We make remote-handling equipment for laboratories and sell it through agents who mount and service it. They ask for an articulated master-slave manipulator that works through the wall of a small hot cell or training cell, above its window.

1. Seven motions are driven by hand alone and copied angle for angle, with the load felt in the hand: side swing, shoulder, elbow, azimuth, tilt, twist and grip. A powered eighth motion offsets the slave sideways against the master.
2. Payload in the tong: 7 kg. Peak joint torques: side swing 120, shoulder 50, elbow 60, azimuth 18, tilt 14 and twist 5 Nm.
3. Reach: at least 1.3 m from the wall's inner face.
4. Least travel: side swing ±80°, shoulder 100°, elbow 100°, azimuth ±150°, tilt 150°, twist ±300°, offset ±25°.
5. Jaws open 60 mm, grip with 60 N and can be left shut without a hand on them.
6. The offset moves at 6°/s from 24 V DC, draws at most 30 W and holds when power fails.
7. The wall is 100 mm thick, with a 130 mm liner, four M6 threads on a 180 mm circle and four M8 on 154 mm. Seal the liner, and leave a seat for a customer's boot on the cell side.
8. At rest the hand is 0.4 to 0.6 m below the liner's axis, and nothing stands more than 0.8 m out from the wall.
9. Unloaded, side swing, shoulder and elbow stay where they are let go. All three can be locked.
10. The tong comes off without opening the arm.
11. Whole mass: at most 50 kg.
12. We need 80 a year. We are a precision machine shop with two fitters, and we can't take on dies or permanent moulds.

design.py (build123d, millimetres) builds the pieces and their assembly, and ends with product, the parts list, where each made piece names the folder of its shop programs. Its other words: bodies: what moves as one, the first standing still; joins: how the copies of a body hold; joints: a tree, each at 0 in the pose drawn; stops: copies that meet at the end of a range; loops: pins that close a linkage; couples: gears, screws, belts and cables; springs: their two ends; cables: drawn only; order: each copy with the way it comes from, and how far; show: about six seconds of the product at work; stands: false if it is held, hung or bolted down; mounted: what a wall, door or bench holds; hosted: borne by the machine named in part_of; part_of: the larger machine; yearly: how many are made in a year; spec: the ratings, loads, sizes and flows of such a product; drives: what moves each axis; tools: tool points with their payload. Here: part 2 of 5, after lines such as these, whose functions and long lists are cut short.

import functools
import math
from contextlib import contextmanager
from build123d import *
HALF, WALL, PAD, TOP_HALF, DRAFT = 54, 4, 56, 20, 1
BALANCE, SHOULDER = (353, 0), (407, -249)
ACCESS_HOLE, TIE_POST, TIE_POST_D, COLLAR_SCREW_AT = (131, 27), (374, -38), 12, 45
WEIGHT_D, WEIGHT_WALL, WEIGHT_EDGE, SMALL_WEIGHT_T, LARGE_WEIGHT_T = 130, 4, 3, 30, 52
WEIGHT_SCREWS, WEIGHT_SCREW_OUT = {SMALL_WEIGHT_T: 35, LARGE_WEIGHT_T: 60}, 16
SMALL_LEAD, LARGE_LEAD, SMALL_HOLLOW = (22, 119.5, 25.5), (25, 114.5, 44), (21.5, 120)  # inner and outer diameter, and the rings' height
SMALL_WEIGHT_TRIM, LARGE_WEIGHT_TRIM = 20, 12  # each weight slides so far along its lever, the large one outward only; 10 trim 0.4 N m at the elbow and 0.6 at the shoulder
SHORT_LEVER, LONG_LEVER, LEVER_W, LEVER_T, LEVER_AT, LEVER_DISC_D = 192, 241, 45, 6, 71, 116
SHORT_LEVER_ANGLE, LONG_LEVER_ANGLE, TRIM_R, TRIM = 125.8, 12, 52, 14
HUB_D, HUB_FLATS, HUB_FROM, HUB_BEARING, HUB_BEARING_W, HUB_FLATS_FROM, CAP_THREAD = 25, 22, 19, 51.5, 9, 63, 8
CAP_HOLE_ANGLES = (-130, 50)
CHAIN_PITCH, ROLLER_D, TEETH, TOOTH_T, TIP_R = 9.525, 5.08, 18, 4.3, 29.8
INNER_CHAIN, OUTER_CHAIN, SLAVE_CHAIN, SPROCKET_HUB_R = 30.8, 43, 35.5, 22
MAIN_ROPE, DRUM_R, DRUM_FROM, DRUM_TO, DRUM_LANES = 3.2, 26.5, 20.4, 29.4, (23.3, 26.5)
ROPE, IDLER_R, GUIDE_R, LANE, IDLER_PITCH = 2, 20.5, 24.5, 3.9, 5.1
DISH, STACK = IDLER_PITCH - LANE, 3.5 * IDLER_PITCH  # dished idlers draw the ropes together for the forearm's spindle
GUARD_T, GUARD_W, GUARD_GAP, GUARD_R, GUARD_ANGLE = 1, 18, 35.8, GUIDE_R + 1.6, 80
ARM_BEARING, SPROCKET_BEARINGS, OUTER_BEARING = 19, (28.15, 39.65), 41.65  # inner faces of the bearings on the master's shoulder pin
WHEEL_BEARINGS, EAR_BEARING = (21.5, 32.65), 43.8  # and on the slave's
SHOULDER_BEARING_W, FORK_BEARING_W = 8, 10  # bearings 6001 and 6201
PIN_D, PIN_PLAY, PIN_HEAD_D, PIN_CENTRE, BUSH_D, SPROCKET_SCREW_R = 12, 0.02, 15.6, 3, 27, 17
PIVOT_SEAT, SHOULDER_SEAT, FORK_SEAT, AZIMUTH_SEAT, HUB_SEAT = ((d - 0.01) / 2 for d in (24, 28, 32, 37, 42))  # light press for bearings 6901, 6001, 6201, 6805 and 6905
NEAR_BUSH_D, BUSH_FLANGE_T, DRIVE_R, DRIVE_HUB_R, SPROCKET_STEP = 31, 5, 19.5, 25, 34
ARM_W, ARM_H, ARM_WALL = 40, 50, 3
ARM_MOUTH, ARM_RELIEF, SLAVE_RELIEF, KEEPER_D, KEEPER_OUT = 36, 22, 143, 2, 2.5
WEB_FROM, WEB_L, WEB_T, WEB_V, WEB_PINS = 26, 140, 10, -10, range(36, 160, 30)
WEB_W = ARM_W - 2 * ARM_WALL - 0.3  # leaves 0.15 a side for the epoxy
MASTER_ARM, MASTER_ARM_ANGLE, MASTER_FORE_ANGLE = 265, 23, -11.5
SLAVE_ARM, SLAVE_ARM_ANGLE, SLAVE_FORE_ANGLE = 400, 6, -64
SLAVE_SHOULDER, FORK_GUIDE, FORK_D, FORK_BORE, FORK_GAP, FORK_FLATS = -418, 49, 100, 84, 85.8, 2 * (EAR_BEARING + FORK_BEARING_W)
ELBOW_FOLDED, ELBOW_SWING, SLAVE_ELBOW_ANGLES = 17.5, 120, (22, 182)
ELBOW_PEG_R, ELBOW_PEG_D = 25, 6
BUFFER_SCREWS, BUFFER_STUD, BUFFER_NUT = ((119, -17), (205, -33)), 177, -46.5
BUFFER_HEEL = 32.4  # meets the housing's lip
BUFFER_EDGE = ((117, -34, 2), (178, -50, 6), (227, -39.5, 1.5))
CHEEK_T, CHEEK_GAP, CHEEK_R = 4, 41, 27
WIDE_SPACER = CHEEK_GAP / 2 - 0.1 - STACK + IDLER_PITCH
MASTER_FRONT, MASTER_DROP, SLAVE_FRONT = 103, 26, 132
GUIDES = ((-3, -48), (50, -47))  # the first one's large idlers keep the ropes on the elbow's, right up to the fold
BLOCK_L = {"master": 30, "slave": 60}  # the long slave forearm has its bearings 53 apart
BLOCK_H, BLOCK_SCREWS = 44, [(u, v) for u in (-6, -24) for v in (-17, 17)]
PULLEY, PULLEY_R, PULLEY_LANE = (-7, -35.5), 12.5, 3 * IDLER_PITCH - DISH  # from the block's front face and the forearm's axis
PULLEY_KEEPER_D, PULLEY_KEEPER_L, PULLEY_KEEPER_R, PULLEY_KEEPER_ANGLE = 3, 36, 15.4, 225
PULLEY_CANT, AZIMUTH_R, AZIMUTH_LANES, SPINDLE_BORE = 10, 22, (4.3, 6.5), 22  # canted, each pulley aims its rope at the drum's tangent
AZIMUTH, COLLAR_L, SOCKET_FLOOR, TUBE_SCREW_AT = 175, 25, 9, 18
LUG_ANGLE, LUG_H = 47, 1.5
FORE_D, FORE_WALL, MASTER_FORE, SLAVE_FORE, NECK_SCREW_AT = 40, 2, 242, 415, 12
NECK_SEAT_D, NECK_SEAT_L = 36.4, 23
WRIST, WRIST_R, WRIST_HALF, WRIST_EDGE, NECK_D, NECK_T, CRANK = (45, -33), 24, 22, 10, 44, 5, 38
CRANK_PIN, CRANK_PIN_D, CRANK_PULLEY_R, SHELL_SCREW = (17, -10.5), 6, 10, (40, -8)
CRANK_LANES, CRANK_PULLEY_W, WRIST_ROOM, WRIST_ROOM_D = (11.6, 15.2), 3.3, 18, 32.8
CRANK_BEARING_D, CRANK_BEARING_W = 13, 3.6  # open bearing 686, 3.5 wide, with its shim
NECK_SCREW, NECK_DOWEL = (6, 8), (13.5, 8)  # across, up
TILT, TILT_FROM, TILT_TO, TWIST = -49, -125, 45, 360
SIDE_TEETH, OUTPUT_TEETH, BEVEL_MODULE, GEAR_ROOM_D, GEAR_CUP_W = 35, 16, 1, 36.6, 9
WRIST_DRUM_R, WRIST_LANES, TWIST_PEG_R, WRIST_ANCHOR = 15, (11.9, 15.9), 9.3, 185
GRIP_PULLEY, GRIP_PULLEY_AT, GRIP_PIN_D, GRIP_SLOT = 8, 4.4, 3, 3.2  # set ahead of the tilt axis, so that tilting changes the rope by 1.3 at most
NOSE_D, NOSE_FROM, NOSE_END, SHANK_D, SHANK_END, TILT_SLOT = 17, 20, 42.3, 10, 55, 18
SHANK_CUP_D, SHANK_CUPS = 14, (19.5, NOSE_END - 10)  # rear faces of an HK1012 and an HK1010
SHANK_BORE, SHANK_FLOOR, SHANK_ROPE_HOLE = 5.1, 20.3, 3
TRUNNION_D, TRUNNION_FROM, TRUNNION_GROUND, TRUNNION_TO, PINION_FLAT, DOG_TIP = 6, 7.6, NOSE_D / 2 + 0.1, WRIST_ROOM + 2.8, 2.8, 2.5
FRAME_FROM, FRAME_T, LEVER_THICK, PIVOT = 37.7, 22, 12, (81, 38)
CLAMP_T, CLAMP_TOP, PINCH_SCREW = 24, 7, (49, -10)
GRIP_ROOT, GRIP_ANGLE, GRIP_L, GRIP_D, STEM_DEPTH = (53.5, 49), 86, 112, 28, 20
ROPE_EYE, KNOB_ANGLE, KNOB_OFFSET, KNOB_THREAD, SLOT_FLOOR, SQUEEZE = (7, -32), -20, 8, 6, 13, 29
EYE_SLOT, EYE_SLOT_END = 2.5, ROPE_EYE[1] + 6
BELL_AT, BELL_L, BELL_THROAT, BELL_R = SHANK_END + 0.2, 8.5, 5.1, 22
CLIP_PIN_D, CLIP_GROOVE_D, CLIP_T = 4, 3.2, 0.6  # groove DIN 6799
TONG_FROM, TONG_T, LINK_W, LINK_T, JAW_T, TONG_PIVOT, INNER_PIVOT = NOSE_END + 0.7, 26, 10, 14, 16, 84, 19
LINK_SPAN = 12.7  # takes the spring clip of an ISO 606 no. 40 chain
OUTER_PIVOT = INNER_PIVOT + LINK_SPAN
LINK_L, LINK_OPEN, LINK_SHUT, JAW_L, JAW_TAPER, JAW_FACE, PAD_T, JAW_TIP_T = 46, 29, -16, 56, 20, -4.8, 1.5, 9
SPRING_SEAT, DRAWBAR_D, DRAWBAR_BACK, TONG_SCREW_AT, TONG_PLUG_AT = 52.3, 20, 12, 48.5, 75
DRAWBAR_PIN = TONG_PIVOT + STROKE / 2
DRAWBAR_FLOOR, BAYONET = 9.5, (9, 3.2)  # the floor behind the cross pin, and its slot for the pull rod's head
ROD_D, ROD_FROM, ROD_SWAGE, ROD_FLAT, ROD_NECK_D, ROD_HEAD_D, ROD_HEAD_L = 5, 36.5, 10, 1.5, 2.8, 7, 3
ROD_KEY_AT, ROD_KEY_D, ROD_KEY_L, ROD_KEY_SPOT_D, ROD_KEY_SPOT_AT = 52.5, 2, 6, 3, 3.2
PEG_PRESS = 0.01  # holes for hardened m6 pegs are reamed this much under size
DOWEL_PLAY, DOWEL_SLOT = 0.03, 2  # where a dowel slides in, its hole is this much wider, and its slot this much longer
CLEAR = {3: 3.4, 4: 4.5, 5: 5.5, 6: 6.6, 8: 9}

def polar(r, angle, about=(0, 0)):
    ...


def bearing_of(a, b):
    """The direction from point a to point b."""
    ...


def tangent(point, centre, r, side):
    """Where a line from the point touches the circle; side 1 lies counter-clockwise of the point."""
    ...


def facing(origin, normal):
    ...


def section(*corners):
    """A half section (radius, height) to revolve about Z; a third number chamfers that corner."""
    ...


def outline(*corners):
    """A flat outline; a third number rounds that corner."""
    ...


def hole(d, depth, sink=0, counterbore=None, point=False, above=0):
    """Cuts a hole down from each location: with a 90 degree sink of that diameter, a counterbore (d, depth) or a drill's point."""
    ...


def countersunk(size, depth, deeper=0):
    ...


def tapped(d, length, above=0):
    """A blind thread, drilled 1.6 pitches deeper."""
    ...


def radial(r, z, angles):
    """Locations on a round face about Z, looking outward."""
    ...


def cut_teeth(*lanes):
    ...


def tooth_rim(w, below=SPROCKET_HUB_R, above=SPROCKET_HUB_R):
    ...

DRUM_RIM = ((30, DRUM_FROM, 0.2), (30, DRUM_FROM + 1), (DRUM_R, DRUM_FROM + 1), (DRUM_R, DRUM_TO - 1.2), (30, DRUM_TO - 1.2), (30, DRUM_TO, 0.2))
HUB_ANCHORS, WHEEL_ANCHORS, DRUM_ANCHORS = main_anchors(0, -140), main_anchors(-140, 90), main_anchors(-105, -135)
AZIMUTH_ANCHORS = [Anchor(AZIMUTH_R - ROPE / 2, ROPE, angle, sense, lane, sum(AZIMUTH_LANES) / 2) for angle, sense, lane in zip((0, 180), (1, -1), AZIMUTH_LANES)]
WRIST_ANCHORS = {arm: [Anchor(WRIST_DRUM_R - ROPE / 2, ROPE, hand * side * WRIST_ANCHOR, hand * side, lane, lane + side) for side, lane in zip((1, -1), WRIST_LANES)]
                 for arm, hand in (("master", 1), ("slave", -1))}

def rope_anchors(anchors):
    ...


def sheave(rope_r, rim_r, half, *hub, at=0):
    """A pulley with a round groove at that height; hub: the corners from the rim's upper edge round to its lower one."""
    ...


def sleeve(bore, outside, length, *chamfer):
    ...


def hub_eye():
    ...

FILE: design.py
def weight_lever(length, trimmed):
    """A trimmed lever is clamped to its arm through a slot; the other sits on the hub's flats."""
    with BuildPart() as part:
        with BuildSketch():
            with Locations((length / 2, 0)):
                SlotCenterToCenter(length, LEVER_W)
            if trimmed:
                with Locations((length, 0)):  # adds 0.34 kg to the small weight
                    Circle(LEVER_DISC_D / 2)
                Circle(HUB_D / 2 + 0.15, mode=Mode.SUBTRACT)
                SlotArc(Edge.make_three_point_arc(*(polar(TRIM_R, a) for a in (-TRIM, 0, TRIM))), 8.4, mode=Mode.SUBTRACT)
            else:
                add(hub_eye(), mode=Mode.SUBTRACT)
            with Locations((length if trimmed else length + LARGE_WEIGHT_TRIM / 2, 0)):
                SlotCenterToCenter(SMALL_WEIGHT_TRIM if trimmed else LARGE_WEIGHT_TRIM, CLEAR[6], mode=Mode.SUBTRACT)
        extrude(amount=LEVER_T)
    return part.part


def make_short_lever():
    return weight_lever(SHORT_LEVER, True)


def make_long_lever():
    return weight_lever(LONG_LEVER, False)


def make_dome_cap():
    with BuildPart() as part:
        with BuildSketch(Plane.XZ):
            with BuildLine():
                Polyline((0, 15), (0, -CAP_THREAD), (8.3, -CAP_THREAD), (9, 0.7 - CAP_THREAD), (9, -2.5), (8.2, -2.5), (8.2, 0), (19, 0), (19, 5))
                RadiusArc((19, 5), (3, 15), -21)
                Line((3, 15), (0, 15))
            make_face()
        revolve(axis=Axis.Z)
        with Locations((0, 0, 12)):
            Box(40, 2, 4, align=(Align.CENTER, Align.CENTER, Align.MIN), mode=Mode.SUBTRACT)
        with Locations(radial(19, 2.5, CAP_HOLE_ANGLES)):  # for a pin spanner
            hole(3, 4, point=True, above=1)
    return part.part


def weight_room(thick, rise=0, stock=0):
    """The hollow of a weight as it is cast, open toward its lever at z = 0."""
    depth, lean = thick - WEIGHT_WALL - stock, math.tan(math.radians(1.5))
    inner, outer = 10 + stock, WEIGHT_D / 2 - WEIGHT_WALL - stock - thick * math.tan(math.radians(DRAFT))
    return Plane.XZ * outline((inner - rise * lean, -rise), (outer + rise * lean, -rise), (outer - depth * lean, depth, 4), (inner + depth * lean, depth, 4))


def weight_outside(thick, rise=0):
    lean = math.tan(math.radians(DRAFT))
    return Plane.XZ * outline((0, -rise), (WEIGHT_D / 2 - (thick + rise) * lean, -rise), (WEIGHT_D / 2, thick, WEIGHT_EDGE), (0, thick))


def weight(thick, hollow):
    """An iron shell round a lead ring."""
    with BuildPart() as part:
        revolve(weight_outside(thick), Axis.Z)
        revolve(hollow, Axis.Z, mode=Mode.SUBTRACT)
        with Locations((0, 0, thick)):
            hole(CLEAR[6], thick, counterbore=(11, thick + WEIGHT_SCREW_OUT - WEIGHT_SCREWS[thick]))
    return part.part


def make_small_weight():
    """Its ring fills it, so its hollow is milled."""
    (inner, outer), depth = (d / 2 for d in SMALL_HOLLOW), SMALL_WEIGHT_T - WEIGHT_WALL
    return weight(SMALL_WEIGHT_T, section((inner, 0), (outer, 0), (outer, depth), (inner, depth)))


def make_large_weight():
    """Its ring leaves room for the hollow as it is cast."""
    return weight(LARGE_WEIGHT_T, weight_room(LARGE_WEIGHT_T))


# ---------------------------------------------------------------- pivots; Z is the pin, at its true w

def idler(rope_r, dish):
    """Pressed on a 6801 bearing about z = 0; the groove lies that much lower."""
    seat, half = 20.99 / 2, LANE / 2 - 0.15
    step = 13.5 if dish else 13
    return sheave(rope_r, rope_r + 1, half, (13, half - dish), (13, 2.4), (seat + 0.3, 2.4), (seat, 2.1), (seat, -2.4), (step, -2.4), (step, -half - dish), at=-dish)


def make_idler():
    return idler(IDLER_R, 0)


def make_dished_idler():
    return idler(IDLER_R, DISH)


def make_deep_idler():
    return idler(IDLER_R, 2 * DISH)


def make_guide_idler():
    return idler(GUIDE_R, 0)


def make_dished_guide_idler():
    return idler(GUIDE_R, DISH)


def make_deep_guide_idler():
    return idler(GUIDE_R, 2 * DISH)


GUARD_TAIL = polar(math.dist(BALANCE, TIE_POST), bearing_of(BALANCE, TIE_POST) - GUARD_ANGLE)


def guard_leg(end, side):
    """Runs along X to that end, from an eye on the balance pin; the far one has a tail with an eye on the tie post."""
    with BuildSketch() as leg:
        Rectangle(end, GUARD_W, align=(Align.MIN, Align.CENTER))
        if side > 0:
            Circle(GUARD_W / 2)
        else:
            SlotCenterPoint(Vector(GUARD_TAIL) / 2, GUARD_TAIL, GUARD_W)
            with Locations(GUARD_TAIL):
                Circle(TIE_POST_D / 2 + 0.15, mode=Mode.SUBTRACT)
        Circle(PIN_D / 2 + 0.15, mode=Mode.SUBTRACT)
    return leg.sketch


def make_rope_guard():
    """A stirrup whose bridge closes over the rims of the balance shaft's idlers."""
    start, half = GUARD_R - GUARD_T, GUARD_GAP / 2
    with BuildPart() as part:
        with BuildSketch(Plane.XZ):
            RectangleRounded(2 * (GUARD_R + GUARD_T), GUARD_GAP + 2 * GUARD_T, 2 * GUARD_T)
            RectangleRounded(2 * GUARD_R, GUARD_GAP, GUARD_T, mode=Mode.SUBTRACT)
            split(bisect_by=Plane.YZ.offset(start))
        extrude(amount=GUARD_W / 2, both=True)
        for side, z in ((1, half), (-1, -half - GUARD_T)):
            extrude(Pos(0, 0, z) * guard_leg(start, side), GUARD_T)
    return part.part


def spacer(length):
    return sleeve(PIN_D + 0.1, 15, length, 0.3 if length < 2 else 0.5)


def make_spacer_1():
    return spacer(ARM_BEARING - STACK)


def make_spacer_2():
    return spacer(CHEEK_GAP / 2 - 0.1 - STACK)


def make_spacer_4():
    return spacer(SPROCKET_BEARINGS[1] - SPROCKET_BEARINGS[0] - SHOULDER_BEARING_W)


def make_spacer_8():
    return spacer(WIDE_SPACER)


def make_spacer_17():
    return spacer(OUTER_BEARING - ARM_BEARING - 6)


def make_spacer_25():
    return spacer(FORK_GAP / 2 - 0.1 - STACK)


def make_pin_washer():
    return sleeve(6.4, PIN_HEAD_D, 2)


def headed_pin(grip, head, stock):
    """The head stands on z = 0; the far end is tapped and stops 0.3 short of the grip."""
    r = (PIN_D - PIN_PLAY) / 2 + stock
    with BuildPart() as part:
        revolve(section((0, 0.3 - grip), (r, 0.3 - grip, 0.7 + stock), (r, 0), (PIN_HEAD_D / 2, 0), (PIN_HEAD_D / 2, head, 0.7), (PIN_CENTRE / 2, head), (0, head - PIN_CENTRE / 2)), Axis.Z)
        with Locations(facing((0, 0, 0.3 - grip), (0, 0, -1))):
            tapped(6, 12)
    return part.part


CHEEK_FACE = CHEEK_GAP / 2 + CHEEK_T
ELBOW_BEARING = CHEEK_FACE - 1  # the first of a pair on the near side, and the only one on the far side
SECOND_ELBOW_BEARING = {"master": ELBOW_BEARING + 6, "slave": ELBOW_BEARING + 6 + WIDE_SPACER}  # each chain runs between its pair
SPROCKET_SCREW_SPOTS = [polar(SPROCKET_SCREW_R, a) for a in range(30, 360, 60)]


def make_elbow_pin(stock=0):
    return headed_pin(ELBOW_BEARING + SECOND_ELBOW_BEARING["master"] + 12, 3, stock)


def make_slave_elbow_pin(stock=0):
    return headed_pin(ELBOW_BEARING + SECOND_ELBOW_BEARING["slave"] + 12, 3, stock)


def make_guide_pin(stock=0):
    return headed_pin(2 * CHEEK_FACE, 2, stock)


def make_fork_pin(stock=0):
    return headed_pin(FORK_FLATS, 3, stock)


def make_shoulder_pin():
    end = HALF - 0.3
    half = [((PIN_D - PIN_PLAY) / 2, end, 0.7), (2.3, end), (2.3, end + 2), (3, end + 2, 0.6), (3, end + 8.5, 0.7), (0, end + 8.5)]
    with BuildPart() as part:
        revolve(section(*((r, -z, *c) for r, z, *c in half[::-1]), *half), Axis.Z)
    return part.part


def make_bearing_bush():
    """Its flange stands on z = 0, and holds a 6901 bearing."""
    with BuildPart() as part:
        revolve(section((10.5, -2), (BUSH_D / 2 + 0.015, -2, 0.3), (BUSH_D / 2 + 0.015, 0), (16, 0), (16, 5, 0.5), (PIVOT_SEAT, 5, 0.5), (PIVOT_SEAT, -1), (10.5, -1)), Axis.Z)
    return part.part


def make_shoulder_bush():
    """Its flange is screwed to the master arm's near wall at z = 0, and holds a 6001 bearing."""
    spigot = NEAR_BUSH_D / 2 + 0.015
    with BuildPart() as part:
        revolve(section((12.5, -2), (spigot, -2, 0.3), (spigot, 0), (DRIVE_HUB_R, 0), (DRIVE_HUB_R, BUSH_FLANGE_T, 0.3), (SHOULDER_SEAT, BUSH_FLANGE_T, 0.3),
                        (SHOULDER_SEAT, -1), (12.5, -1)), Axis.Z)
        with Locations([(*polar(DRIVE_R, 180 + a), BUSH_FLANGE_T) for a in DRIVE_SCREW_ANGLES]):
            countersunk(4, BUSH_FLANGE_T)
    return part.part


def make_arm_plug():
    """Seats the slave arm's near wall on the pin, which turns with the arm."""
    bore, spigot, face = PIN_D / 2, NEAR_BUSH_D / 2 + 0.015, WHEEL_BEARINGS[0]
    with BuildPart() as part:
        revolve(section((bore, STACK, 0.3), (7.5, STACK), (7.5, ARM_MOUTH / 2), (spigot, ARM_MOUTH / 2, 0.3), (spigot, ARM_W / 2), (17, ARM_W / 2), (17, face - 0.4),
                        (8.5, face - 0.4), (8.5, face), (bore, face, 0.3)), Axis.Z)
    return part.part


def make_elbow_sprocket():
    face = SECOND_ELBOW_BEARING["master"] + 6
    with BuildPart() as part:
        revolve(section((PIVOT_SEAT, CHEEK_FACE, 0.5), (SPROCKET_HUB_R, CHEEK_FACE, 0.5), *tooth_rim(INNER_CHAIN), (SPROCKET_HUB_R, face, 0.5), (PIVOT_SEAT, face, 0.5)), Axis.Z)
        cut_teeth(INNER_CHAIN)
        with Locations([(*at, face) for at in SPROCKET_SCREW_SPOTS]):
            hole(4, face - CHEEK_FACE)
    return part.part


def make_slave_sprocket():
    face = SECOND_ELBOW_BEARING["slave"] + 6
    with BuildPart() as part:
        revolve(section((PIVOT_SEAT, CHEEK_FACE, 0.5), (SPROCKET_HUB_R, CHEEK_FACE, 0.5), *tooth_rim(SLAVE_CHAIN, above=16), (16, face, 0.5),
                        *two_seats(face, PIVOT_SEAT, 6, CHEEK_FACE, SECOND_ELBOW_BEARING["slave"])), Axis.Z)
        cut_teeth(SLAVE_CHAIN)
        with Locations([facing((*at, CHEEK_FACE), (0, 0, -1)) for at in SPROCKET_SCREW_SPOTS]):
            tapped(4, 8)
    return part.part


def two_seats(face, seat, width, first, second):
    """A wheel's bore from its outer face inward: a land parts the bearings."""
    land = round(seat - 2)
    return (seat, face, 0.5), (seat, second), (land, second), (land, first + width), (seat, first + width)


def make_double_sprocket():
    """Runs on a bearing under each of its chains."""
    first, face = INNER_CHAIN - TOOTH_T / 2, SPROCKET_BEARINGS[1] + SHOULDER_BEARING_W
    with BuildPart() as part:
        revolve(section((SHOULDER_SEAT, first, 0.5), *tooth_rim(INNER_CHAIN)[1:], *tooth_rim(OUTER_CHAIN, above=18), (18, face, 0.5),
                        *two_seats(face, SHOULDER_SEAT, SHOULDER_BEARING_W, *SPROCKET_BEARINGS)), Axis.Z)
        cut_teeth(INNER_CHAIN, OUTER_CHAIN)
    return part.part


DOWEL_ANGLES, DRIVE_SCREW_ANGLES = (0, 120, 240), (60, 180, 300)
ARM_SPIGOT = ((BUSH_D / 2 + 0.03, ARM_MOUTH / 2, 0.3), (BUSH_D / 2 + 0.03, ARM_W / 2))


def arm_dowels():
    with Locations([facing((*polar(DRIVE_R, a), ARM_W / 2), (0, 0, -1)) for a in DOWEL_ANGLES]):
        hole(5 + DOWEL_PLAY, 8, point=True)


def make_shoulder_sprocket():
    """Has a bearing at each end, so that no side load prises it on the arm's wall. Three screws hold it on; 50 N m is 850 N on each of three dowels."""
    face = OUTER_BEARING + 6
    with BuildPart() as part:
        revolve(section((PIVOT_SEAT, ARM_MOUTH / 2, 0.3), *ARM_SPIGOT, (DRIVE_HUB_R, ARM_W / 2, 0.5), (DRIVE_HUB_R, SPROCKET_STEP), (SPROCKET_HUB_R, SPROCKET_STEP), *tooth_rim(OUTER_CHAIN, above=16), (16, face, 0.5),
                        *two_seats(face, PIVOT_SEAT, 6, ARM_BEARING, OUTER_BEARING)), Axis.Z)
        cut_teeth(OUTER_CHAIN)
        arm_dowels()
        with Locations([facing((*polar(DRIVE_R, a), ARM_W / 2), (0, 0, -1)) for a in DRIVE_SCREW_ANGLES]):
            tapped(4, 10.5)
    return part.part


WHEEL_END = WHEEL_BEARINGS[1] + FORK_BEARING_W


def make_slave_wheel():
    recess, face = WHEEL_BEARINGS[0], WHEEL_END - 0.65
    with BuildPart() as part:
        revolve(section((18, DRUM_FROM, 0.3), *DRUM_RIM, (SPROCKET_HUB_R, DRUM_TO), *tooth_rim(SLAVE_CHAIN, above=20), (20, face, 0.5), *two_seats(face, FORK_SEAT, FORK_BEARING_W, *WHEEL_BEARINGS),
                        (FORK_SEAT, recess, 0.5), (18, recess)), Axis.Z)
        cut_teeth(SLAVE_CHAIN)
        rope_anchors(WHEEL_ANCHORS)
    return part.part


def make_slave_drum():
    """Sits on the pin over its whole length; the pin's screw clamps it, the plug and every inner ring together."""
    bore, face = PIN_D / 2, WHEEL_END - 0.65
    with BuildPart() as part:
        revolve(section((bore, STACK, 0.3), (7.5, STACK), (7.5, ARM_MOUTH / 2), *ARM_SPIGOT, (DRIVE_HUB_R, ARM_W / 2), (DRIVE_HUB_R, DRUM_FROM), *DRUM_RIM, (16, DRUM_TO), (16, face, 0.5),
                        (8.5, face), (8.5, WHEEL_END), (bore, WHEEL_END, 0.3)), Axis.Z)
        arm_dowels()
        rope_anchors(DRUM_ANCHORS)
    return part.part


# ---------------------------------------------------------------- upper arms; the elbow is the origin, X runs to the shoulder

def arm_keepers(length, master):
    """Pins close over the idlers' rims hold slack ropes in their grooves."""
    return [(x, (IDLER_R + KEEPER_OUT) * (-1 if master else 1)) for x in (0, length)]


def upper_arm(length, buffer):
    inner, screws = ARM_W - 2 * ARM_WALL, [polar(DRIVE_R, 180 + a, (length, 0)) for a in DRIVE_SCREW_ANGLES]
    with BuildPart() as part:
        with BuildSketch(Plane.YZ.offset(-ARM_H / 2)):
            Rectangle(ARM_H, ARM_W)
            Rectangle(ARM_H - 2 * ARM_WALL, inner, mode=Mode.SUBTRACT)
        extrude(amount=length + ARM_H)
        with BuildSketch():
            with Locations((length / 2, 0)):
                SlotCenterToCenter(length, ARM_H)
        extrude(amount=ARM_W, both=True, mode=Mode.INTERSECT)
        with BuildSketch(Plane.XZ):  # mouths for the idlers
            for x, width in ((-ARM_RELIEF, ARM_MOUTH), (length + ARM_RELIEF, inner)):
                with Locations((x, 0)):
                    RectangleRounded(4 * ARM_RELIEF, width, 6)
        extrude(amount=ARM_H, both=True, mode=Mode.SUBTRACT)
        if not buffer:  # way for the folded forearm's azimuth ropes and pulleys
            with BuildSketch(Plane.XZ.offset(ARM_H / 2 - ARM_WALL)):
                RectangleRounded(2 * SLAVE_RELIEF, inner, 6)
            extrude(amount=ARM_WALL, mode=Mode.SUBTRACT)
        with Locations((0, 0, ARM_W / 2)):
            hole(PIN_D, ARM_W)
            with Locations(arm_keepers(length, buffer)):
                hole(KEEPER_D, ARM_W)
            with Locations((ELBOW_PEG_R, 0)):
                hole(ELBOW_PEG_D - PEG_PRESS, ARM_W)
            with Locations((length, 0)):
                hole(BUSH_D, ARM_W, counterbore=(NEAR_BUSH_D, 2 * ARM_WALL))
            if buffer:
                with Locations(BUFFER_SCREWS[0]):
                    hole(4, ARM_W)
                with Locations(screws):  # threads for the bush, which let the key through to the sprocket's screws
                    hole(4, ARM_WALL)
            else:
                with Locations([(x, WEB_V) for x in WEB_PINS]):
                    hole(6, ARM_W)
        if buffer:
            with Locations(facing((BUFFER_STUD, -ARM_H / 2, 0), (0, -1, 0))):
                hole(5, ARM_WALL)
        with Locations((0, 0, ARM_WALL - ARM_W / 2)):  # far wall
            with Locations([polar(DRIVE_R, 180 + a, (length, 0)) for a in DOWEL_ANGLES]):
                hole(5, ARM_WALL)
            if buffer:
                with Locations(screws):
                    countersunk(4, ARM_WALL)
    return part.part


def make_master_upper_arm():
    return upper_arm(MASTER_ARM, True)


def make_slave_upper_arm():
    return upper_arm(SLAVE_ARM, False)


def make_arm_web():
    """Bonded and pinned between the slave arm's flanks, it closes the box where the lower wall is cut away: 120 N m then gives 17 MPa of shear."""
    with BuildPart() as part:
        with Locations((WEB_FROM + WEB_L / 2, WEB_V)):
            Box(WEB_L, WEB_T, WEB_W)
        with Locations([(x, WEB_V, WEB_W / 2) for x in WEB_PINS]):
            hole(6 + DOWEL_PLAY, WEB_W)
    return part.part


def make_buffer_plate():
    with BuildPart() as part:
        extrude(outline((111, -8, 7), *BUFFER_EDGE, (227, -25, 2), (170, -21, 20)), 2)
        with Locations((0, 0, 2)):
            with Locations(BUFFER_SCREWS):
                hole(CLEAR[4], 2)
    return part.part

def make_buffer_block():
    with BuildPart() as part:
        extrude(outline((BUFFER_EDGE[0][0], -ARM_H / 2), *BUFFER_EDGE, (BUFFER_EDGE[-1][0], -BUFFER_HEEL, 5.2), (240, -BUFFER_HEEL, 1), (240, -ARM_H / 2)), ARM_W / 2, both=True)
        with Locations(facing((BUFFER_STUD, BUFFER_NUT - 5, 0), (0, -1, 0))):
            hole(CLEAR[5], 30, counterbore=(13, 5))
        with Locations([facing((*BUFFER_SCREWS[1], side * ARM_W / 2), (0, 0, side)) for side in (1, -1)]):
            tapped(4, 12)
    return part.part


# ---------------------------------------------------------------- elbows; the pivot is the origin, X runs along the forearm

GUIDE_KEEPERS = (polar(GUIDE_R + KEEPER_OUT, 135, GUIDES[0]), polar(IDLER_R + KEEPER_OUT, 110, GUIDES[1]))


def cheek(shape, front, axis, turned, guides, stops):
    """A near cheek has no stops and takes the sprocket; a far one takes a bush, and its sinks open downward."""
    outer, way = ((0, -1) if stops else (CHEEK_T, 1))
    spots = [(front + u, axis + turned * v) for u, v in (*BLOCK_SCREWS, PULLEY)]
    with BuildPart() as part:
        extrude(shape, CHEEK_T)
        with Locations([facing((*at, outer), (0, 0, way)) for at in spots]):
            countersunk(4, CHEEK_T)
        with Locations((0, 0, CHEEK_T)):
            hole(BUSH_D, CHEEK_T) if stops else hole(20, CHEEK_T, counterbore=(2 * PIVOT_SEAT, CHEEK_FACE - ELBOW_BEARING))
            with Locations(guides):
                hole(PIN_D, CHEEK_T)
            if guides and stops:
                with Locations(GUIDE_KEEPERS):
                    hole(KEEPER_D, CHEEK_T)
        if stops:  # notch for the elbow's stop peg
            with BuildSketch():
                add(outline(polar(ELBOW_PEG_R, stops[0]), *(polar(3 * CHEEK_R, stops[0] + (stops[1] - stops[0]) * k / 4) for k in range(5)), polar(ELBOW_PEG_R, stops[1])))
                Circle(ELBOW_PEG_R, mode=Mode.SUBTRACT)
                SlotArc(Edge.make_three_point_arc(*(polar(ELBOW_PEG_R, a) for a in (stops[0], sum(stops) / 2, stops[1]))), ELBOW_PEG_D + 0.2)
            extrude(amount=CHEEK_T, mode=Mode.SUBTRACT)
        else:
            with Locations([facing((*at, 0), (0, 0, -1)) for at in SPROCKET_SCREW_SPOTS]):
                countersunk(4, CHEEK_T)
    return part.part


def master_cheek_shape():
    corner = (MASTER_FRONT, 3)
    with BuildSketch() as shape:
        Circle(CHEEK_R)
        add(outline((-CHEEK_R, 0), (-CHEEK_R, -73, 22), (MASTER_FRONT, -73, 1), (*corner, 1), tangent(corner, (0, 0), CHEEK_R, 1)))
    return shape.sketch


def slave_cheek_shape():
    knee = (SLAVE_FRONT - BLOCK_L["slave"], -IDLER_R - BLOCK_H / 2)
    with BuildSketch() as shape:
        Circle(CHEEK_R)
        add(outline(tangent(knee, (0, 0), CHEEK_R, -1), knee, (SLAVE_FRONT, knee[1], 1), (SLAVE_FRONT, CHEEK_R, 1), (0, CHEEK_R)))
    return shape.sketch


def make_master_near_cheek():
    return cheek(master_cheek_shape(), MASTER_FRONT, -MASTER_DROP, 1, GUIDES, None)


def make_master_far_cheek():
    return cheek(master_cheek_shape(), MASTER_FRONT, -MASTER_DROP, 1, GUIDES, (ELBOW_FOLDED, ELBOW_FOLDED + ELBOW_SWING))


def make_slave_near_cheek():
    return cheek(slave_cheek_shape(), SLAVE_FRONT, -IDLER_R, -1, [], None)


def make_slave_far_cheek():
    return cheek(slave_cheek_shape(), SLAVE_FRONT, -IDLER_R, -1, [], SLAVE_ELBOW_ANGLES)


# Z is the forearm's axis, from the block's front face

def stop_rib(angle, inner, outer):
    """The block's rib and the drum's share what the azimuth leaves of a turn."""
    half = (180 - AZIMUTH) / 2 - 0.02
    return outline(*(polar(r, angle + side * half) for r, side in ((inner, -1), (outer, -1), (outer, 1), (inner, 1))))


def elbow_block(length):
    with BuildPart() as part:
        with BuildSketch():
            RectangleRounded(CHEEK_GAP, BLOCK_H, 1)
        extrude(amount=-length)
        hole(33, length)
        with Locations((0, 0, 0), facing((0, 0, -length), (0, 0, -1))):  # seats for 6805 bearings
            hole(2 * AZIMUTH_SEAT, 7, sink=37.6)
        extrude(stop_rib(LUG_ANGLE, 20.5, 27), LUG_H)
        with Locations([facing((side * CHEEK_GAP / 2, v, u), (side, 0, 0)) for side in (1, -1) for u, v in BLOCK_SCREWS]):
            tapped(4, 7.1)
    return part.part


def make_elbow_block():
    return elbow_block(BLOCK_L["master"])


def make_slave_elbow_block():
    return elbow_block(BLOCK_L["slave"])


TUBE_SCREW_ANGLES, CLAMP_SCREW_ANGLES, CLAMP_SCREW_AT = (150, 270, 30), (168, 196), 12.5
COLLAR_SLIT_ANGLE, COLLAR_SLIT_AT, COLLAR_SLIT_W, COLLAR_SLIT_FLOOR = 182, 17, 1.6, 21.8
AZIMUTH_GROOVE = (AZIMUTH_LANES[0] - 1.3, AZIMUTH_LANES[1] + 1.3)


def azimuth_drum_blank(length):
    bore, barrel, (low, high) = SPINDLE_BORE / 2, AZIMUTH_R - ROPE / 2, AZIMUTH_GROOVE
    with BuildPart() as part:
        revolve(section((bore, -length - 3), (12.5, -length - 3, 0.5), (12.5, -length - 1.3), (11.95, -length - 1.3), (11.95, -length), (12.5, -length), (12.5, 0),
                        (24, 0), (24, low), (barrel, low), (barrel, high), (24, high), (24, COLLAR_L, 1), (FORE_D / 2 + 0.03, COLLAR_L, 0.5), (FORE_D / 2 + 0.03, SOCKET_FLOOR), (bore, SOCKET_FLOOR)), Axis.Z)
    return part.part


def azimuth_drum(length):
    with BuildSketch() as rib:
        Circle(14.2)
        add(stop_rib(LUG_ANGLE + 180, 13, 26))
        offset(amount=6.1)  # rounds the inside corners
        offset(amount=-6.1)
    with BuildPart() as part:
        add(azimuth_drum_blank(length))
        with BuildSketch():
            Circle(25)
            add(rib.sketch, mode=Mode.SUBTRACT)
        extrude(amount=LUG_H + 0.2, mode=Mode.SUBTRACT)
        revolve(section((14.2, 0), (25, 0), (25, 0.2), (14.2, 0.2)), Axis.Z, mode=Mode.SUBTRACT)  # the rib clears the block
        with Locations(radial(24, TUBE_SCREW_AT, TUBE_SCREW_ANGLES)):
            hole(4, 5)
        with Locations(radial(24, CLAMP_SCREW_AT, CLAMP_SCREW_ANGLES)):
            hole(3, 5)
        with Locations(Rot(0, 0, COLLAR_SLIT_ANGLE) * Pos(COLLAR_SLIT_FLOOR, 0, COLLAR_SLIT_AT)):
            Box(5, 30, COLLAR_SLIT_W, align=(Align.MIN, Align.CENTER, Align.CENTER), mode=Mode.SUBTRACT)
        rope_anchors(AZIMUTH_ANCHORS)
    return part.part


def make_azimuth_drum():
    return azimuth_drum(BLOCK_L["master"])


def make_slave_azimuth_drum():
    return azimuth_drum(BLOCK_L["slave"])


JOURNAL, JOURNAL_COLLAR = (4.985, -3), (6, -4)  # radius and foot, from a pulley's middle
PULLEY_SEATS = [Rot(0, turn, 0) * Pos(0, 0, PULLEY_LANE + PULLEY_R * math.sin(math.radians(PULLEY_CANT))) * Rot(PULLEY_CANT, 0, 0) for turn in (0, 180)]
PULLEY_KEEPER = polar(PULLEY_KEEPER_R, PULLEY_KEEPER_ANGLE)


def make_pulley_axle():
    """Lies flat on the elbow block, and has a canted journal for a 6800 bearing at each end; its nose carries the ropes' keeper."""
    with BuildPart() as part:
        with BuildSketch():
            add(outline((-7, -8, 6), (7, -8, 6), (7, -PULLEY[1] - BLOCK_H / 2), (-7, -PULLEY[1] - BLOCK_H / 2)))
            with Locations(PULLEY_KEEPER):
                Circle(3.5)
            back, foot = (-7, 0), (0, -8)
            add(outline(back, tangent(back, PULLEY_KEEPER, 3.5, 1), tangent(foot, PULLEY_KEEPER, 3.5, -1), foot))
            offset(amount=8.5)  # rounds the inside corners
            offset(amount=-8.5)
        extrude(amount=CHEEK_GAP / 2, both=True)
        with Locations((*PULLEY_KEEPER, CHEEK_GAP / 2)):
            hole(PULLEY_KEEPER_D, CHEEK_GAP)
        with Locations(PULLEY_SEATS):
            add(Solid.revolve(section((JOURNAL[0], 10), JOURNAL, (JOURNAL_COLLAR[0], JOURNAL[1]), JOURNAL_COLLAR, (25, JOURNAL_COLLAR[1]), (25, 10)), 360, Axis.Z), mode=Mode.SUBTRACT)
        with Locations([facing((0, 0, side * CHEEK_GAP / 2), (0, 0, side)) for side in (1, -1)]):
            tapped(4, 8)
    return part.part


def rope_pulley(bore, rope_r, rim_r, half):
    return sheave(rope_r, rim_r, half, (bore / 2 + 0.2, half), (bore / 2, half - 0.2), (bore / 2, -half))


def make_azimuth_pulley():
    return rope_pulley(18.99, PULLEY_R, PULLEY_R + 0.8, 1.7)


NECK_SCREW_ANGLES = range(30, 360, 60)


def forearm(length):
    with BuildPart() as part:
        with BuildSketch(Plane.XY.offset(SOCKET_FLOOR)):
            Circle(FORE_D / 2)
            Circle(FORE_D / 2 - FORE_WALL, mode=Mode.SUBTRACT)
        extrude(amount=length - SOCKET_FLOOR)
        with Locations((0, 0, length)):  # seat for the wrist's neck
            hole(NECK_SEAT_D, NECK_SEAT_L, sink=NECK_SEAT_D + 0.6)
        with Locations(radial(FORE_D / 2, TUBE_SCREW_AT, TUBE_SCREW_ANGLES)):
            hole(4.1, 3)
        with Locations(radial(FORE_D / 2, length - NECK_SCREW_AT, NECK_SCREW_ANGLES)):
            countersunk(3, 3)
    return part.part


def make_master_forearm():
    return forearm(MASTER_FORE)


def make_slave_forearm():
    return forearm(SLAVE_FORE)


# ---------------------------------------------------------------- wrists

def wrist_neck_blank():
    """Z is the forearm's axis, from the tube's end."""
    spigot = NECK_SEAT_D / 2 - 0.05
    with BuildPart() as part:
        revolve(section((14, -22, 0.5), (spigot, -22, 0.5), (spigot, 0), (NECK_D / 2, 0, 0.5), (NECK_D / 2, NECK_T, 0.5), (0, NECK_T), (0, 0), (14, 0)), Axis.Z)
    return part.part


def make_wrist_neck():
    with BuildPart() as part:
        add(wrist_neck_blank())
        with BuildSketch():  # rope window
            SlotOverall(2 * CRANK_LANES[1] + ROPE + 1, 7)
        extrude(amount=22, both=True, mode=Mode.SUBTRACT)
        with Locations([(side * NECK_SCREW[0], NECK_SCREW[1], NECK_T) for side in (1, -1)]):
            hole(CLEAR[4], NECK_T)
        with Locations([(side * NECK_DOWEL[0], NECK_DOWEL[1], NECK_T) for side in (1, -1)]):
            hole(3, 3.5, point=True)
        with Locations(radial(NECK_SEAT_D / 2, -NECK_SCREW_AT, NECK_SCREW_ANGLES)):
            hole(3, 5)
    return part.part


SLOT_ENDS = (TILT_FROM + 1.1, TILT_TO - 1.1)


def wrist_outline():
    top, low = polar(WRIST_R, 90 - CRANK, WRIST), polar(WRIST_R, 200, WRIST)
    knee = (top[0] - (20 - top[1]) / math.tan(math.radians(CRANK)), 20)
    waist = polar(17.5, 110, low)
    with BuildSketch() as side:
        with BuildLine():
            Polyline(low, waist, (-6, -16), (-6, 20), knee, top)
            ThreePointArc(top, polar(WRIST_R, -60, WRIST), low)
        make_face()
        fillet(side.vertices().sort_by_distance((*knee, 0))[0], 12)
        fillet(side.vertices().sort_by_distance((*waist, 0))[0], 14)
    return side.sketch


@functools.cache
def wrist_shell():
    """Half a wrist head, with X along the forearm from the tube's end and Z across."""
    pulley, drum = CRANK_PULLEY_R + 1.3, WRIST_ROOM_D / 2 + 0.2  # these walls keep the ropes on
    over = bearing_of(CRANK_PIN, WRIST) + 90 + math.degrees(math.asin((drum - pulley) / math.dist(CRANK_PIN, WRIST)))
    with BuildSketch() as way:
        with Locations(CRANK_PIN):
            Circle(pulley)
        with Locations(WRIST):
            Circle(drum)
        add(outline((0, -13), (23, -13), (26.5, -29), polar(drum, 200, WRIST), polar(drum, over, WRIST), polar(pulley, over, CRANK_PIN), (CRANK_PIN[0], 2.5), (0, 2.5)))
    with BuildPart() as part:
        extrude(wrist_outline(), WRIST_HALF)
        fillet(part.edges().group_by(Axis.Z)[-1].filter_by(lambda e: e.center().X > -5), WRIST_EDGE)
        extrude(outline((0, 12), (22, 12), (22, 18, 1), (18, 23, 2), (0, 23)), 9)
        split(bisect_by=Plane.YZ.offset(NECK_T))
        extrude(way.sketch, CRANK_LANES[1] + CRANK_BEARING_W / 2 + 0.05, mode=Mode.SUBTRACT)
        with Locations(facing((*WRIST, 0), (0, 0, -1))):
            hole(WRIST_ROOM_D, WRIST_ROOM, counterbore=(37, 10.4))
        with BuildSketch():
            with Locations(WRIST):
                Circle(22.2)
            add(outline(WRIST, *(polar(40, SLOT_ENDS[0] + (SLOT_ENDS[1] - SLOT_ENDS[0]) * k / 4, WRIST) for k in range(5))))
        extrude(amount=TILT_SLOT / 2, mode=Mode.SUBTRACT)
        with Locations([facing((*polar(30, a, WRIST), 0), (*polar(1, a), 0)) for a in SLOT_ENDS]):  # the slot's ends stop the tilt
            hole(TILT_SLOT - 0.02, 12)
        with Locations(facing((*WRIST, WRIST_ROOM), (0, 0, -1))):
            hole(10, 3, sink=10.6)
        with Locations(facing((*CRANK_PIN, 0), (0, 0, -1))):  # the pulleys' pin, and a hole to drive it out by
            hole(3, WRIST_HALF, counterbore=(CRANK_PIN_D, 20.7))
        with Locations(facing((NECK_T, NECK_SCREW[1], NECK_SCREW[0]), (-1, 0, 0))):
            tapped(4, 8.5)
        with Locations(facing((NECK_T, NECK_DOWEL[1], NECK_DOWEL[0]), (-1, 0, 0))):
            hole(3, 3.5)
    return part.part


def make_near_wrist_shell():
    with BuildPart() as part:
        add(wrist_shell())
        with Locations((*SHELL_SCREW, WRIST_HALF)):
            hole(CLEAR[3], WRIST_HALF, counterbore=(6, 3.5))
    return part.part


def make_far_wrist_shell():
    with BuildPart() as part:
        add(mirror(wrist_shell(), Plane.XY, mode=Mode.PRIVATE))
        with Locations(SHELL_SCREW):
            tapped(3, 10.5)
    return part.part


def make_crank_pulley():
    return rope_pulley(CRANK_BEARING_D - 0.01, CRANK_PULLEY_R, CRANK_PULLEY_R + 0.7, CRANK_PULLEY_W / 2)


def make_crank_spacer():
    return sleeve(CRANK_PIN_D + 0.1, 8, CRANK_LANES[0] - CRANK_BEARING_W, 0.3)


def make_grip_pulley():
    return rope_pulley(GRIP_PIN_D + 0.05, GRIP_PULLEY - 0.05, GRIP_PULLEY - 0.2, 1.5)


def make_yoke(stock=0):
    """Case-hardened all over. X is the shank's axis and Z the tilt axis."""
    root, r = TRUNNION_D / 2 + 0.1, TRUNNION_D / 2 + stock  # the grinding wheel stops short of the nose, under the needle cup's lip
    trunnion = [(3.7, TRUNNION_FROM), (root, TRUNNION_FROM), *([] if stock else [(root, TRUNNION_GROUND), (r, TRUNNION_GROUND)]), (r, TRUNNION_TO, 0.3 + stock), (0, TRUNNION_TO)]
    half = [(-6, 7.6, 4), (4, 12.8, 6), (17.6, 12.8, 2), (NOSE_FROM, 9)]
    with BuildPart() as part:
        extrude(outline(*half, *((a, -b, *r) for a, b, *r in half[::-1])), NOSE_D / 2, both=True)
        with Locations([facing((0, 0, side * NOSE_D / 2), (0, 0, side)) for side in (1, -1)]):  # room for the side gears; the rest braces the nose
            hole(GEAR_ROOM_D, NOSE_D / 2 - 4.5)
        extrude(outline((11.9, -8.85, 2.1), (18.4, -9.7, 2.1), (18.4, 9.7, 2.1), (11.9, 8.85, 2.1)), NOSE_D, both=True, mode=Mode.SUBTRACT)
        revolve(section(*((r, -z, *c) for r, z, *c in trunnion[::-1]), *trunnion), Axis.Z)
        with Locations(facing((NOSE_FROM, 0, 0), (1, 0, 0))):
            Cylinder(NOSE_D / 2 - 0.02, NOSE_END - NOSE_FROM, align=(Align.CENTER, Align.CENTER, Align.MIN))
        for turn in (Location(), Rot(180, 0, 0)):  # lugs that stop the twist
            with BuildSketch(turn * Plane.XY.offset(4.5)):
                with Locations((TWIST_PEG_R + 0.3, 0)):
                    SlotOverall(3.2, 2.44)
            extrude(amount=1.5)
        with BuildSketch(Plane.XZ):  # slot for the grip rope's pulleys, with a round end
            SlotCenterToCenter(2 * (GRIP_PULLEY_AT + GRIP_PULLEY), GRIP_SLOT)
        extrude(amount=15, both=True, mode=Mode.SUBTRACT)
        with Locations(facing((NOSE_END, 0, 0), (1, 0, 0))):
            hole(SHANK_CUP_D - 2 * stock, NOSE_END - SHANK_CUPS[0], sink=SHANK_CUP_D + 0.6)
            hole(SHANK_D + 0.4, NOSE_END - 17)
        with Locations([(GRIP_PULLEY_AT, side * GRIP_PULLEY, 4.5) for side in (1, -1)]):
            hole(GRIP_PIN_D - 2 * stock, 9)  # ground to P6 for the m6 pins
    return part.part


def make_trunnion_bush():
    bore = (TRUNNION_D + 0.1) / 2  # the press closes it by 0.04
    with BuildPart() as part:
        revolve(section((bore, 0), (5.02, 0), (5.02, 3, 0.3), (bore, 3, 0.3)), Axis.Z)
    return part.part


def wrist_drum_blank():
    barrel, top = WRIST_DRUM_R - ROPE / 2, WRIST_ROOM - 0.2
    with BuildPart() as part:
        revolve(section((6.98, 10, 0.3), (barrel, 10), (barrel, top), (6.98, top)), Axis.Z)
    return part.part


def wrist_drum(arm):
    """Its two ropes start at its two edges and lie in one helix: one winds on where the other winds off. The slave's has the other hand."""
    with BuildPart() as part:
        add(wrist_drum_blank())
        with Locations((-TWIST_PEG_R, 0, WRIST_ROOM)):
            hole(2.5 - PEG_PRESS, 8)
        rope_anchors(WRIST_ANCHORS[arm])
    return part.part


def make_wrist_drum():
    return wrist_drum("master")


def make_slave_wrist_drum():
    return wrist_drum("slave")


def output_shaft_blank(stock=0):
    """Z runs from the wrist's centre; the shank runs in needle cups, and its bore guides the slave's pull rod."""
    seat, shank, bore, way = 3.515 + stock, SHANK_D / 2 + stock, SHANK_BORE / 2, SHANK_ROPE_HOLE / 2
    with BuildPart() as part:
        revolve(section((way, 12.2), (seat, 12.2, 0.3 + stock), (seat, 18.2), (shank, 18.2), (shank, SHANK_END, 0.5 + stock), (bore, SHANK_END, 0.2),
                        (bore, SHANK_FLOOR), (way, SHANK_FLOOR - 0.6 * (bore - way))), Axis.Z)
    return part.part


ROD_KEY = facing((0, -ROD_FLAT - 0.05 - ROD_KEY_D / 2, ROD_KEY_AT), (1, 0, 0))


def make_output_shaft(stock=0):
    with BuildPart() as part:
        add(output_shaft_blank(stock))
        with Locations((0, -PINION_FLAT, 18.2)):  # drives the bevel pinion
            Box(10, 2, 7, align=(Align.CENTER, Align.MAX, Align.MAX), mode=Mode.SUBTRACT)
        with Locations(radial(SHANK_D / 2, TONG_SCREW_AT, [-90])):  # for the dog point that holds the handle or the tong
            hole(3.6, SHANK_D / 2, above=1)
        with Locations(ROD_KEY * Pos(0, 0, SHANK_D / 2)):  # a pin across the bore keeps the pull rod from turning; its hole starts on a spot face
            hole(ROD_KEY_D, SHANK_D, counterbore=(ROD_KEY_SPOT_D, SHANK_D / 2 - ROD_KEY_SPOT_AT), above=1)
    return part.part


# ---------------------------------------------------------------- handle; X is the shank's axis from the wrist's centre

def on_grip(along, across=0):
    return polar(across, GRIP_ANGLE + 90, polar(along, GRIP_ANGLE, GRIP_ROOT))


LEVER_SLOT = [polar(along, KNOB_ANGLE + 90, polar(31.5 - SLOT_FLOOR, KNOB_ANGLE, PIVOT)) for along in (-14, 30)]
FRAME_SET_SCREW = on_grip(-8, 11.5)


def make_handle_frame():
    with BuildPart() as part:
        extrude(outline((FRAME_FROM, -13, 3), (51, -16.5, 3), (64, -8, 1), (65, 26, 4.2), (74, 30, 4.2), (88, 30, 7), (88, 46, 7.5), on_grip(0, -11.5), (*on_grip(0, 11.5), 2),
                        (FRAME_FROM + 3, 18, 20), (FRAME_FROM, 12, 3)), CLAMP_T / 2, both=True)
        with Locations([(0, CLAMP_TOP, side * CLAMP_T / 2) for side in (1, -1)]):  # steps down from the clamp
            Box(200, 60, CLAMP_T - FRAME_T, align=(Align.CENTER, Align.MIN, Align.CENTER), mode=Mode.SUBTRACT)
        with BuildSketch():  # the lever's slot
            SlotCenterPoint(((LEVER_SLOT[0][0] + LEVER_SLOT[1][0]) / 2, (LEVER_SLOT[0][1] + LEVER_SLOT[1][1]) / 2), LEVER_SLOT[1], 63)
        extrude(amount=LEVER_THICK / 2 + 0.1, both=True, mode=Mode.SUBTRACT)
        with Locations((0, -20, 0)):  # the slit that the pinch screw closes
            Box(160, 40, 1, mode=Mode.SUBTRACT)
        with Locations(facing((FRAME_FROM, 0, 0), (-1, 0, 0))):  # the counterbore takes the end of the yoke's nose
            hole(SHANK_D, 30, counterbore=(NOSE_D + 0.5, TONG_FROM - FRAME_FROM))
        with Locations(facing((*GRIP_ROOT, 0), (*polar(1, GRIP_ANGLE), 0))):
            hole(16, STEM_DEPTH + 0.5, sink=17)
        with Locations(facing((*FRAME_SET_SCREW, 0), (*polar(1, GRIP_ANGLE + 90), 0))):
            hole(3, 5, above=1)
        with Locations((*PINCH_SCREW, CLAMP_T / 2)):
            hole(CLEAR[4], CLAMP_T / 2, counterbore=(7.5, 4))
            hole(4, CLAMP_T)
        with Locations(facing((TONG_SCREW_AT, 0, -CLAMP_T / 2), (0, 0, -1))):
            hole(5, CLAMP_T / 2 - 2)
        with Locations((*PIVOT, FRAME_T / 2)):
            hole(6, FRAME_T)
        with Locations((*on_grip(-16), FRAME_T / 2)):
            hole(3, FRAME_T)
    return part.part


def make_rope_guide():
    """A bell mouth: the grip rope leaves the shank over its radius, up to 23 degrees off the axis."""
    r, throat, flare = SHANK_D / 2 + 0.025, BELL_THROAT / 2, math.degrees(math.asin(BELL_L / BELL_R))
    bell = [polar(BELL_R, 180 - share * flare, (throat + BELL_R, 0)) for share in (0, 0.5, 1)]
    with BuildPart() as part:
        with BuildSketch(Plane.XZ):
            with BuildLine():
                ThreePointArc(*bell)
                Polyline(bell[-1], (r - 0.4, BELL_L), (r, BELL_L - 0.4), (r, 0), bell[0])
            make_face()
        revolve(axis=Axis.Z)
    return part.part


def make_grip_stem():
    with BuildPart() as part:
        revolve(section((0, -STEM_DEPTH), (7.99, -STEM_DEPTH, 0.7), (7.99, 0), (10.5, 0, 0.5), (10.5, GRIP_L, 0.5), (8, GRIP_L, 0.5), (8, GRIP_L - 12), (7.5, GRIP_L - 12), (7.5, 40), (0, 35.5)), Axis.Z)
        with Locations(facing((8, 0, -16), (1, 0, 0))):
            hole(3, 16)
    return part.part


def make_grip_cap():
    with BuildPart() as part:
        revolve(section((0, -8), (8, -8, 0.7), (8, -2.5), (7.2, -2.5), (7.2, 0), (GRIP_D / 2, 0), (GRIP_D / 2, 3, 1), (0, 3)), Axis.Z)
        with Locations((0, 0, 3)):
            Box(30, 1.5, 2, mode=Mode.SUBTRACT)
    return part.part


def on_knob(along, across=0):
    """A point on the brake knob's axis, from the lever's pivot."""
    return polar(KNOB_OFFSET + across, KNOB_ANGLE - 90, polar(along, KNOB_ANGLE))


LEVER_HOLES = ((5.5, -22.5), (4, -13))


def make_grip_lever():
    """The pivot is the origin."""
    with BuildPart() as part:
        with BuildSketch():
            Circle(8)
            add(outline((-5, 5), (-7.5, -2), on_knob(-7, 4.5), (0.5, -18), (2, -37.5, 4), (12.5, -37, 4), (13, -19, 2.5), on_knob(17, 4.5), on_knob(17, -5), (12.5, 0, 3), (15, 12, 9), (26, 21, 6), (31, 22, 2),
                        (33, 29, 6), (78, 75, 3), (75.5, 82, 2), (-1, 9, 2)))
            offset(amount=2.1)  # rounds the inside corners
            offset(amount=-2.1)
        extrude(amount=LEVER_THICK / 2, both=True)
        with Locations((0, 0, LEVER_THICK / 2)):
            hole(6.05, LEVER_THICK)
            with Locations(*LEVER_HOLES):
                hole(5, LEVER_THICK)
            with Locations(ROPE_EYE):
                hole(CLIP_PIN_D, LEVER_THICK)
        with Locations(facing((*on_knob(17), 0), (*polar(1, KNOB_ANGLE), 0))):
            hole(KNOB_THREAD, 26)
        with Locations((ROPE_EYE[0], EYE_SLOT_END)):  # fork for the rope's swaged eye
            Box(20, 20, EYE_SLOT, align=(Align.CENTER, Align.MAX, Align.CENTER), mode=Mode.SUBTRACT)
    return part.part


def clip_pin(grip):
    """The head lies under z = 0, and the clip's groove just past the grip."""
    r, groove, start, end = CLIP_PIN_D / 2 - 0.015, CLIP_GROOVE_D / 2, grip + 0.05, grip + CLIP_T + 0.15
    with BuildPart() as part:
        revolve(section((0, -1), (3, -1), (3, 0), (r, 0), (r, start), (groove, start), (groove, end), (r, end), (r, grip + 2, 0.3), (0, grip + 2)), Axis.Z)
    return part.part


def make_eye_pin():
    return clip_pin(LEVER_THICK)


# ---------------------------------------------------------------- tong; X is the shank's axis from the wrist's centre

TONG_PIVOTS = [(TONG_PIVOT, side * b) for side in (1, -1) for b in (INNER_PIVOT, OUTER_PIVOT)]
CRANK_ANGLE = -90 - (LINK_OPEN + LINK_SHUT) / 2
TONGUE_T, TONGUE_L = 8, 9.5


def make_tong_body():
    half = [(TONG_FROM, 13, 3), (TONG_PIVOT - 2, OUTER_PIVOT + 6.5, 5), (TONG_PIVOT + 6, OUTER_PIVOT + 3, 3), (TONG_PIVOT + 7, 21, 5.5), (TONG_PIVOT + 17, 12, 14)]
    with BuildPart() as part:
        extrude(outline(*half, *((a, -b, r) for a, b, r in half[::-1])), TONG_T / 2, both=True)
        with Locations((TONG_PIVOT - 11, 0, 0)):
            Box(40, 100, LINK_T + 0.2, align=(Align.MIN, Align.CENTER, Align.CENTER), mode=Mode.SUBTRACT)
        with Locations(facing((TONG_PIVOT + 20, 0, 0), (1, 0, 0))):
            hole(DRAWBAR_D, TONG_PIVOT + 20 - SPRING_SEAT)
        with Locations(facing((TONG_FROM, 0, 0), (-1, 0, 0))):
            hole(SHANK_D, SHANK_END - TONG_FROM, sink=SHANK_D + 1)
        with Locations([(*at, TONG_T / 2) for at in TONG_PIVOTS]):
            hole(4, TONG_T)
        with Locations((TONG_PLUG_AT, 0, TONG_T / 2)):
            hole(6, 5)
        with Locations(facing((TONG_SCREW_AT, 0, -TONG_T / 2), (0, 0, -1))):
            hole(5, TONG_T / 2 - 2)
    return part.part


def make_drawbar():
    """Z is its axis, from the cross pin."""
    with BuildPart() as part:
        add(drawbar_blank())
        with Locations((0, 0, -DRAWBAR_FLOOR)):
            Box(LINK_T + 0.2, 30, 20, align=(Align.CENTER, Align.CENTER, Align.MIN), mode=Mode.SUBTRACT)
        with BuildSketch():
            SlotOverall(*BAYONET)
        extrude(amount=-DRAWBAR_BACK, mode=Mode.SUBTRACT)
        with Locations(facing((DRAWBAR_D / 2, 0, 0), (1, 0, 0))):
            hole(4, DRAWBAR_D)
    return part.part


def drawbar_blank():
    with BuildPart() as part:
        revolve(section((0, -DRAWBAR_BACK), (DRAWBAR_D / 2 - 0.03, -DRAWBAR_BACK, 0.3), (DRAWBAR_D / 2 - 0.03, 5, 0.5), (0, 5)), Axis.Z)
    return part.part


ROD_NECK = (round(DRAWBAR_PIN - DRAWBAR_BACK - 1.5, 1), round(DRAWBAR_PIN - DRAWBAR_FLOOR, 2))


def pull_rod_blank():
    socket, (neck, head) = ROPE / 2 + 0.05, ROD_NECK
    floor, end = ROD_FROM + ROD_SWAGE - 1, head + ROD_HEAD_L
    with BuildPart() as part:
        revolve(section((0, floor + 0.6 * socket), (socket, floor), (socket, ROD_FROM, 0.3), (ROD_D / 2, ROD_FROM), (ROD_D / 2, neck), (ROD_NECK_D / 2, neck), (ROD_NECK_D / 2, head),
                        (ROD_HEAD_D / 2, head, 1), (ROD_HEAD_D / 2, end, 0.7), (0, end)), Axis.Z)
    return part.part


def make_pull_rod():
    """Swaged on the grip rope; Z runs from the wrist's centre. Its hammer head lies across the drawbar's slot:
    with the dog screw backed out, a quarter turn frees the tong, and the rope stays in the arm."""
    with BuildPart() as part:
        add(pull_rod_blank())
        with Locations(Pos(0, -ROD_FLAT, ROD_FROM + ROD_SWAGE), Pos(0, ROD_FLAT, ROD_NECK[1]) * Rot(0, 0, 180)):
            Box(10, 5, 50, align=(Align.CENTER, Align.MAX, Align.MIN), mode=Mode.SUBTRACT)
    return part.part


def link(crank):
    with BuildPart() as part:
        with BuildSketch():
            with Locations((LINK_L / 2, 0)):
                SlotCenterToCenter(LINK_L, LINK_W)
        extrude(amount=LINK_T / 2, both=True)
        with Locations([(LINK_L - TONGUE_L, 0, side * (TONGUE_T / 2 + 2)) for side in (1, -1)]):
            Box(20, 12, 4, align=(Align.MIN, Align.CENTER, Align.CENTER), mode=Mode.SUBTRACT)
        if crank:
            with BuildSketch(Plane.XY.offset(LINK_T / 2)):
                SlotCenterPoint(polar(10.5, CRANK_ANGLE), polar(21, CRANK_ANGLE), LINK_W - 0.4)
                SlotCenterPoint(polar(INNER_PIVOT + 0.8, CRANK_ANGLE), polar(INNER_PIVOT + 2, CRANK_ANGLE), 4.1, mode=Mode.SUBTRACT)
            extrude(amount=-2.7)
        with Locations((0, 0, LINK_T / 2), (LINK_L, 0, LINK_T / 2)):
            hole(4.05, LINK_T)
    return part.part


def make_inner_link():
    return link(True)


def make_outer_link():
    return link(False)


def make_jaw():
    """The inner link's pin is the origin."""
    with BuildPart() as part:
        extrude(outline((-5, JAW_FACE, 4), (JAW_L, JAW_FACE), (JAW_L, JAW_FACE + 3.5, 2), (18, 8, 20), (5, LINK_SPAN + 5, 4), (-5, LINK_SPAN + 5, 4)), JAW_T / 2, both=True)
        taper = outline((-10, -JAW_T / 2), (JAW_TAPER, -JAW_T / 2), (JAW_L, -JAW_TIP_T / 2), (JAW_L, JAW_TIP_T / 2), (JAW_TAPER, JAW_T / 2), (-10, JAW_T / 2))
        extrude(Plane.XZ * taper, 30, both=True, mode=Mode.INTERSECT)
        with Locations((5.5, 0, 0)):
            Box(20, 60, TONGUE_T + 0.2, align=(Align.MAX, Align.CENTER, Align.CENTER), mode=Mode.SUBTRACT)
        with Locations((0, 0, JAW_T / 2), (0, LINK_SPAN, JAW_T / 2)):
            hole(CLIP_PIN_D, JAW_T)
    return part.part


def make_jaw_pin():
    return clip_pin(JAW_T)


def make_jaw_pad():
    with BuildPart() as part:
        extrude(outline((JAW_TAPER, -JAW_T / 2 + 0.5, 1), (JAW_L, -JAW_TIP_T / 2 + 0.5, 1), (JAW_L, JAW_TIP_T / 2 - 0.5, 1), (JAW_TAPER, JAW_T / 2 - 0.5, 1)), PAD_T)
    return part.part


# The jaw spring has 1.8 N/mm. It alone keeps the grip rope taut: 20 N with the jaws open, and 48 N shut.
SPRING_D, SPRING_WIRE, SPRING_COILS, SPRING_FREE, SPRING_L = 19, 1.4, 4, 38.7, DRAWBAR_PIN - DRAWBAR_BACK - SPRING_SEAT


def make_jaw_spring():
    return sleeve(SPRING_D - 2 * SPRING_WIRE, SPRING_D, SPRING_L)


# ---------------------------------------------------------------- bought parts

def turned(*corners):
    with BuildPart() as part:
        revolve(section(*corners), Axis.Z)
    return part.part


def socket_screw(key, top, depth, *corners):
    with BuildPart() as part:
        revolve(section(*corners), Axis.Z)
        with BuildSketch(Plane.XY.offset(top)):
            RegularPolygon(key / 2, 6, major_radius=False)
        extrude(amount=-depth, mode=Mode.SUBTRACT)
    return part.part


def shank(d, length):
    return (0, -length), (d / 2, -length, min(0.12 * d, 0.6))
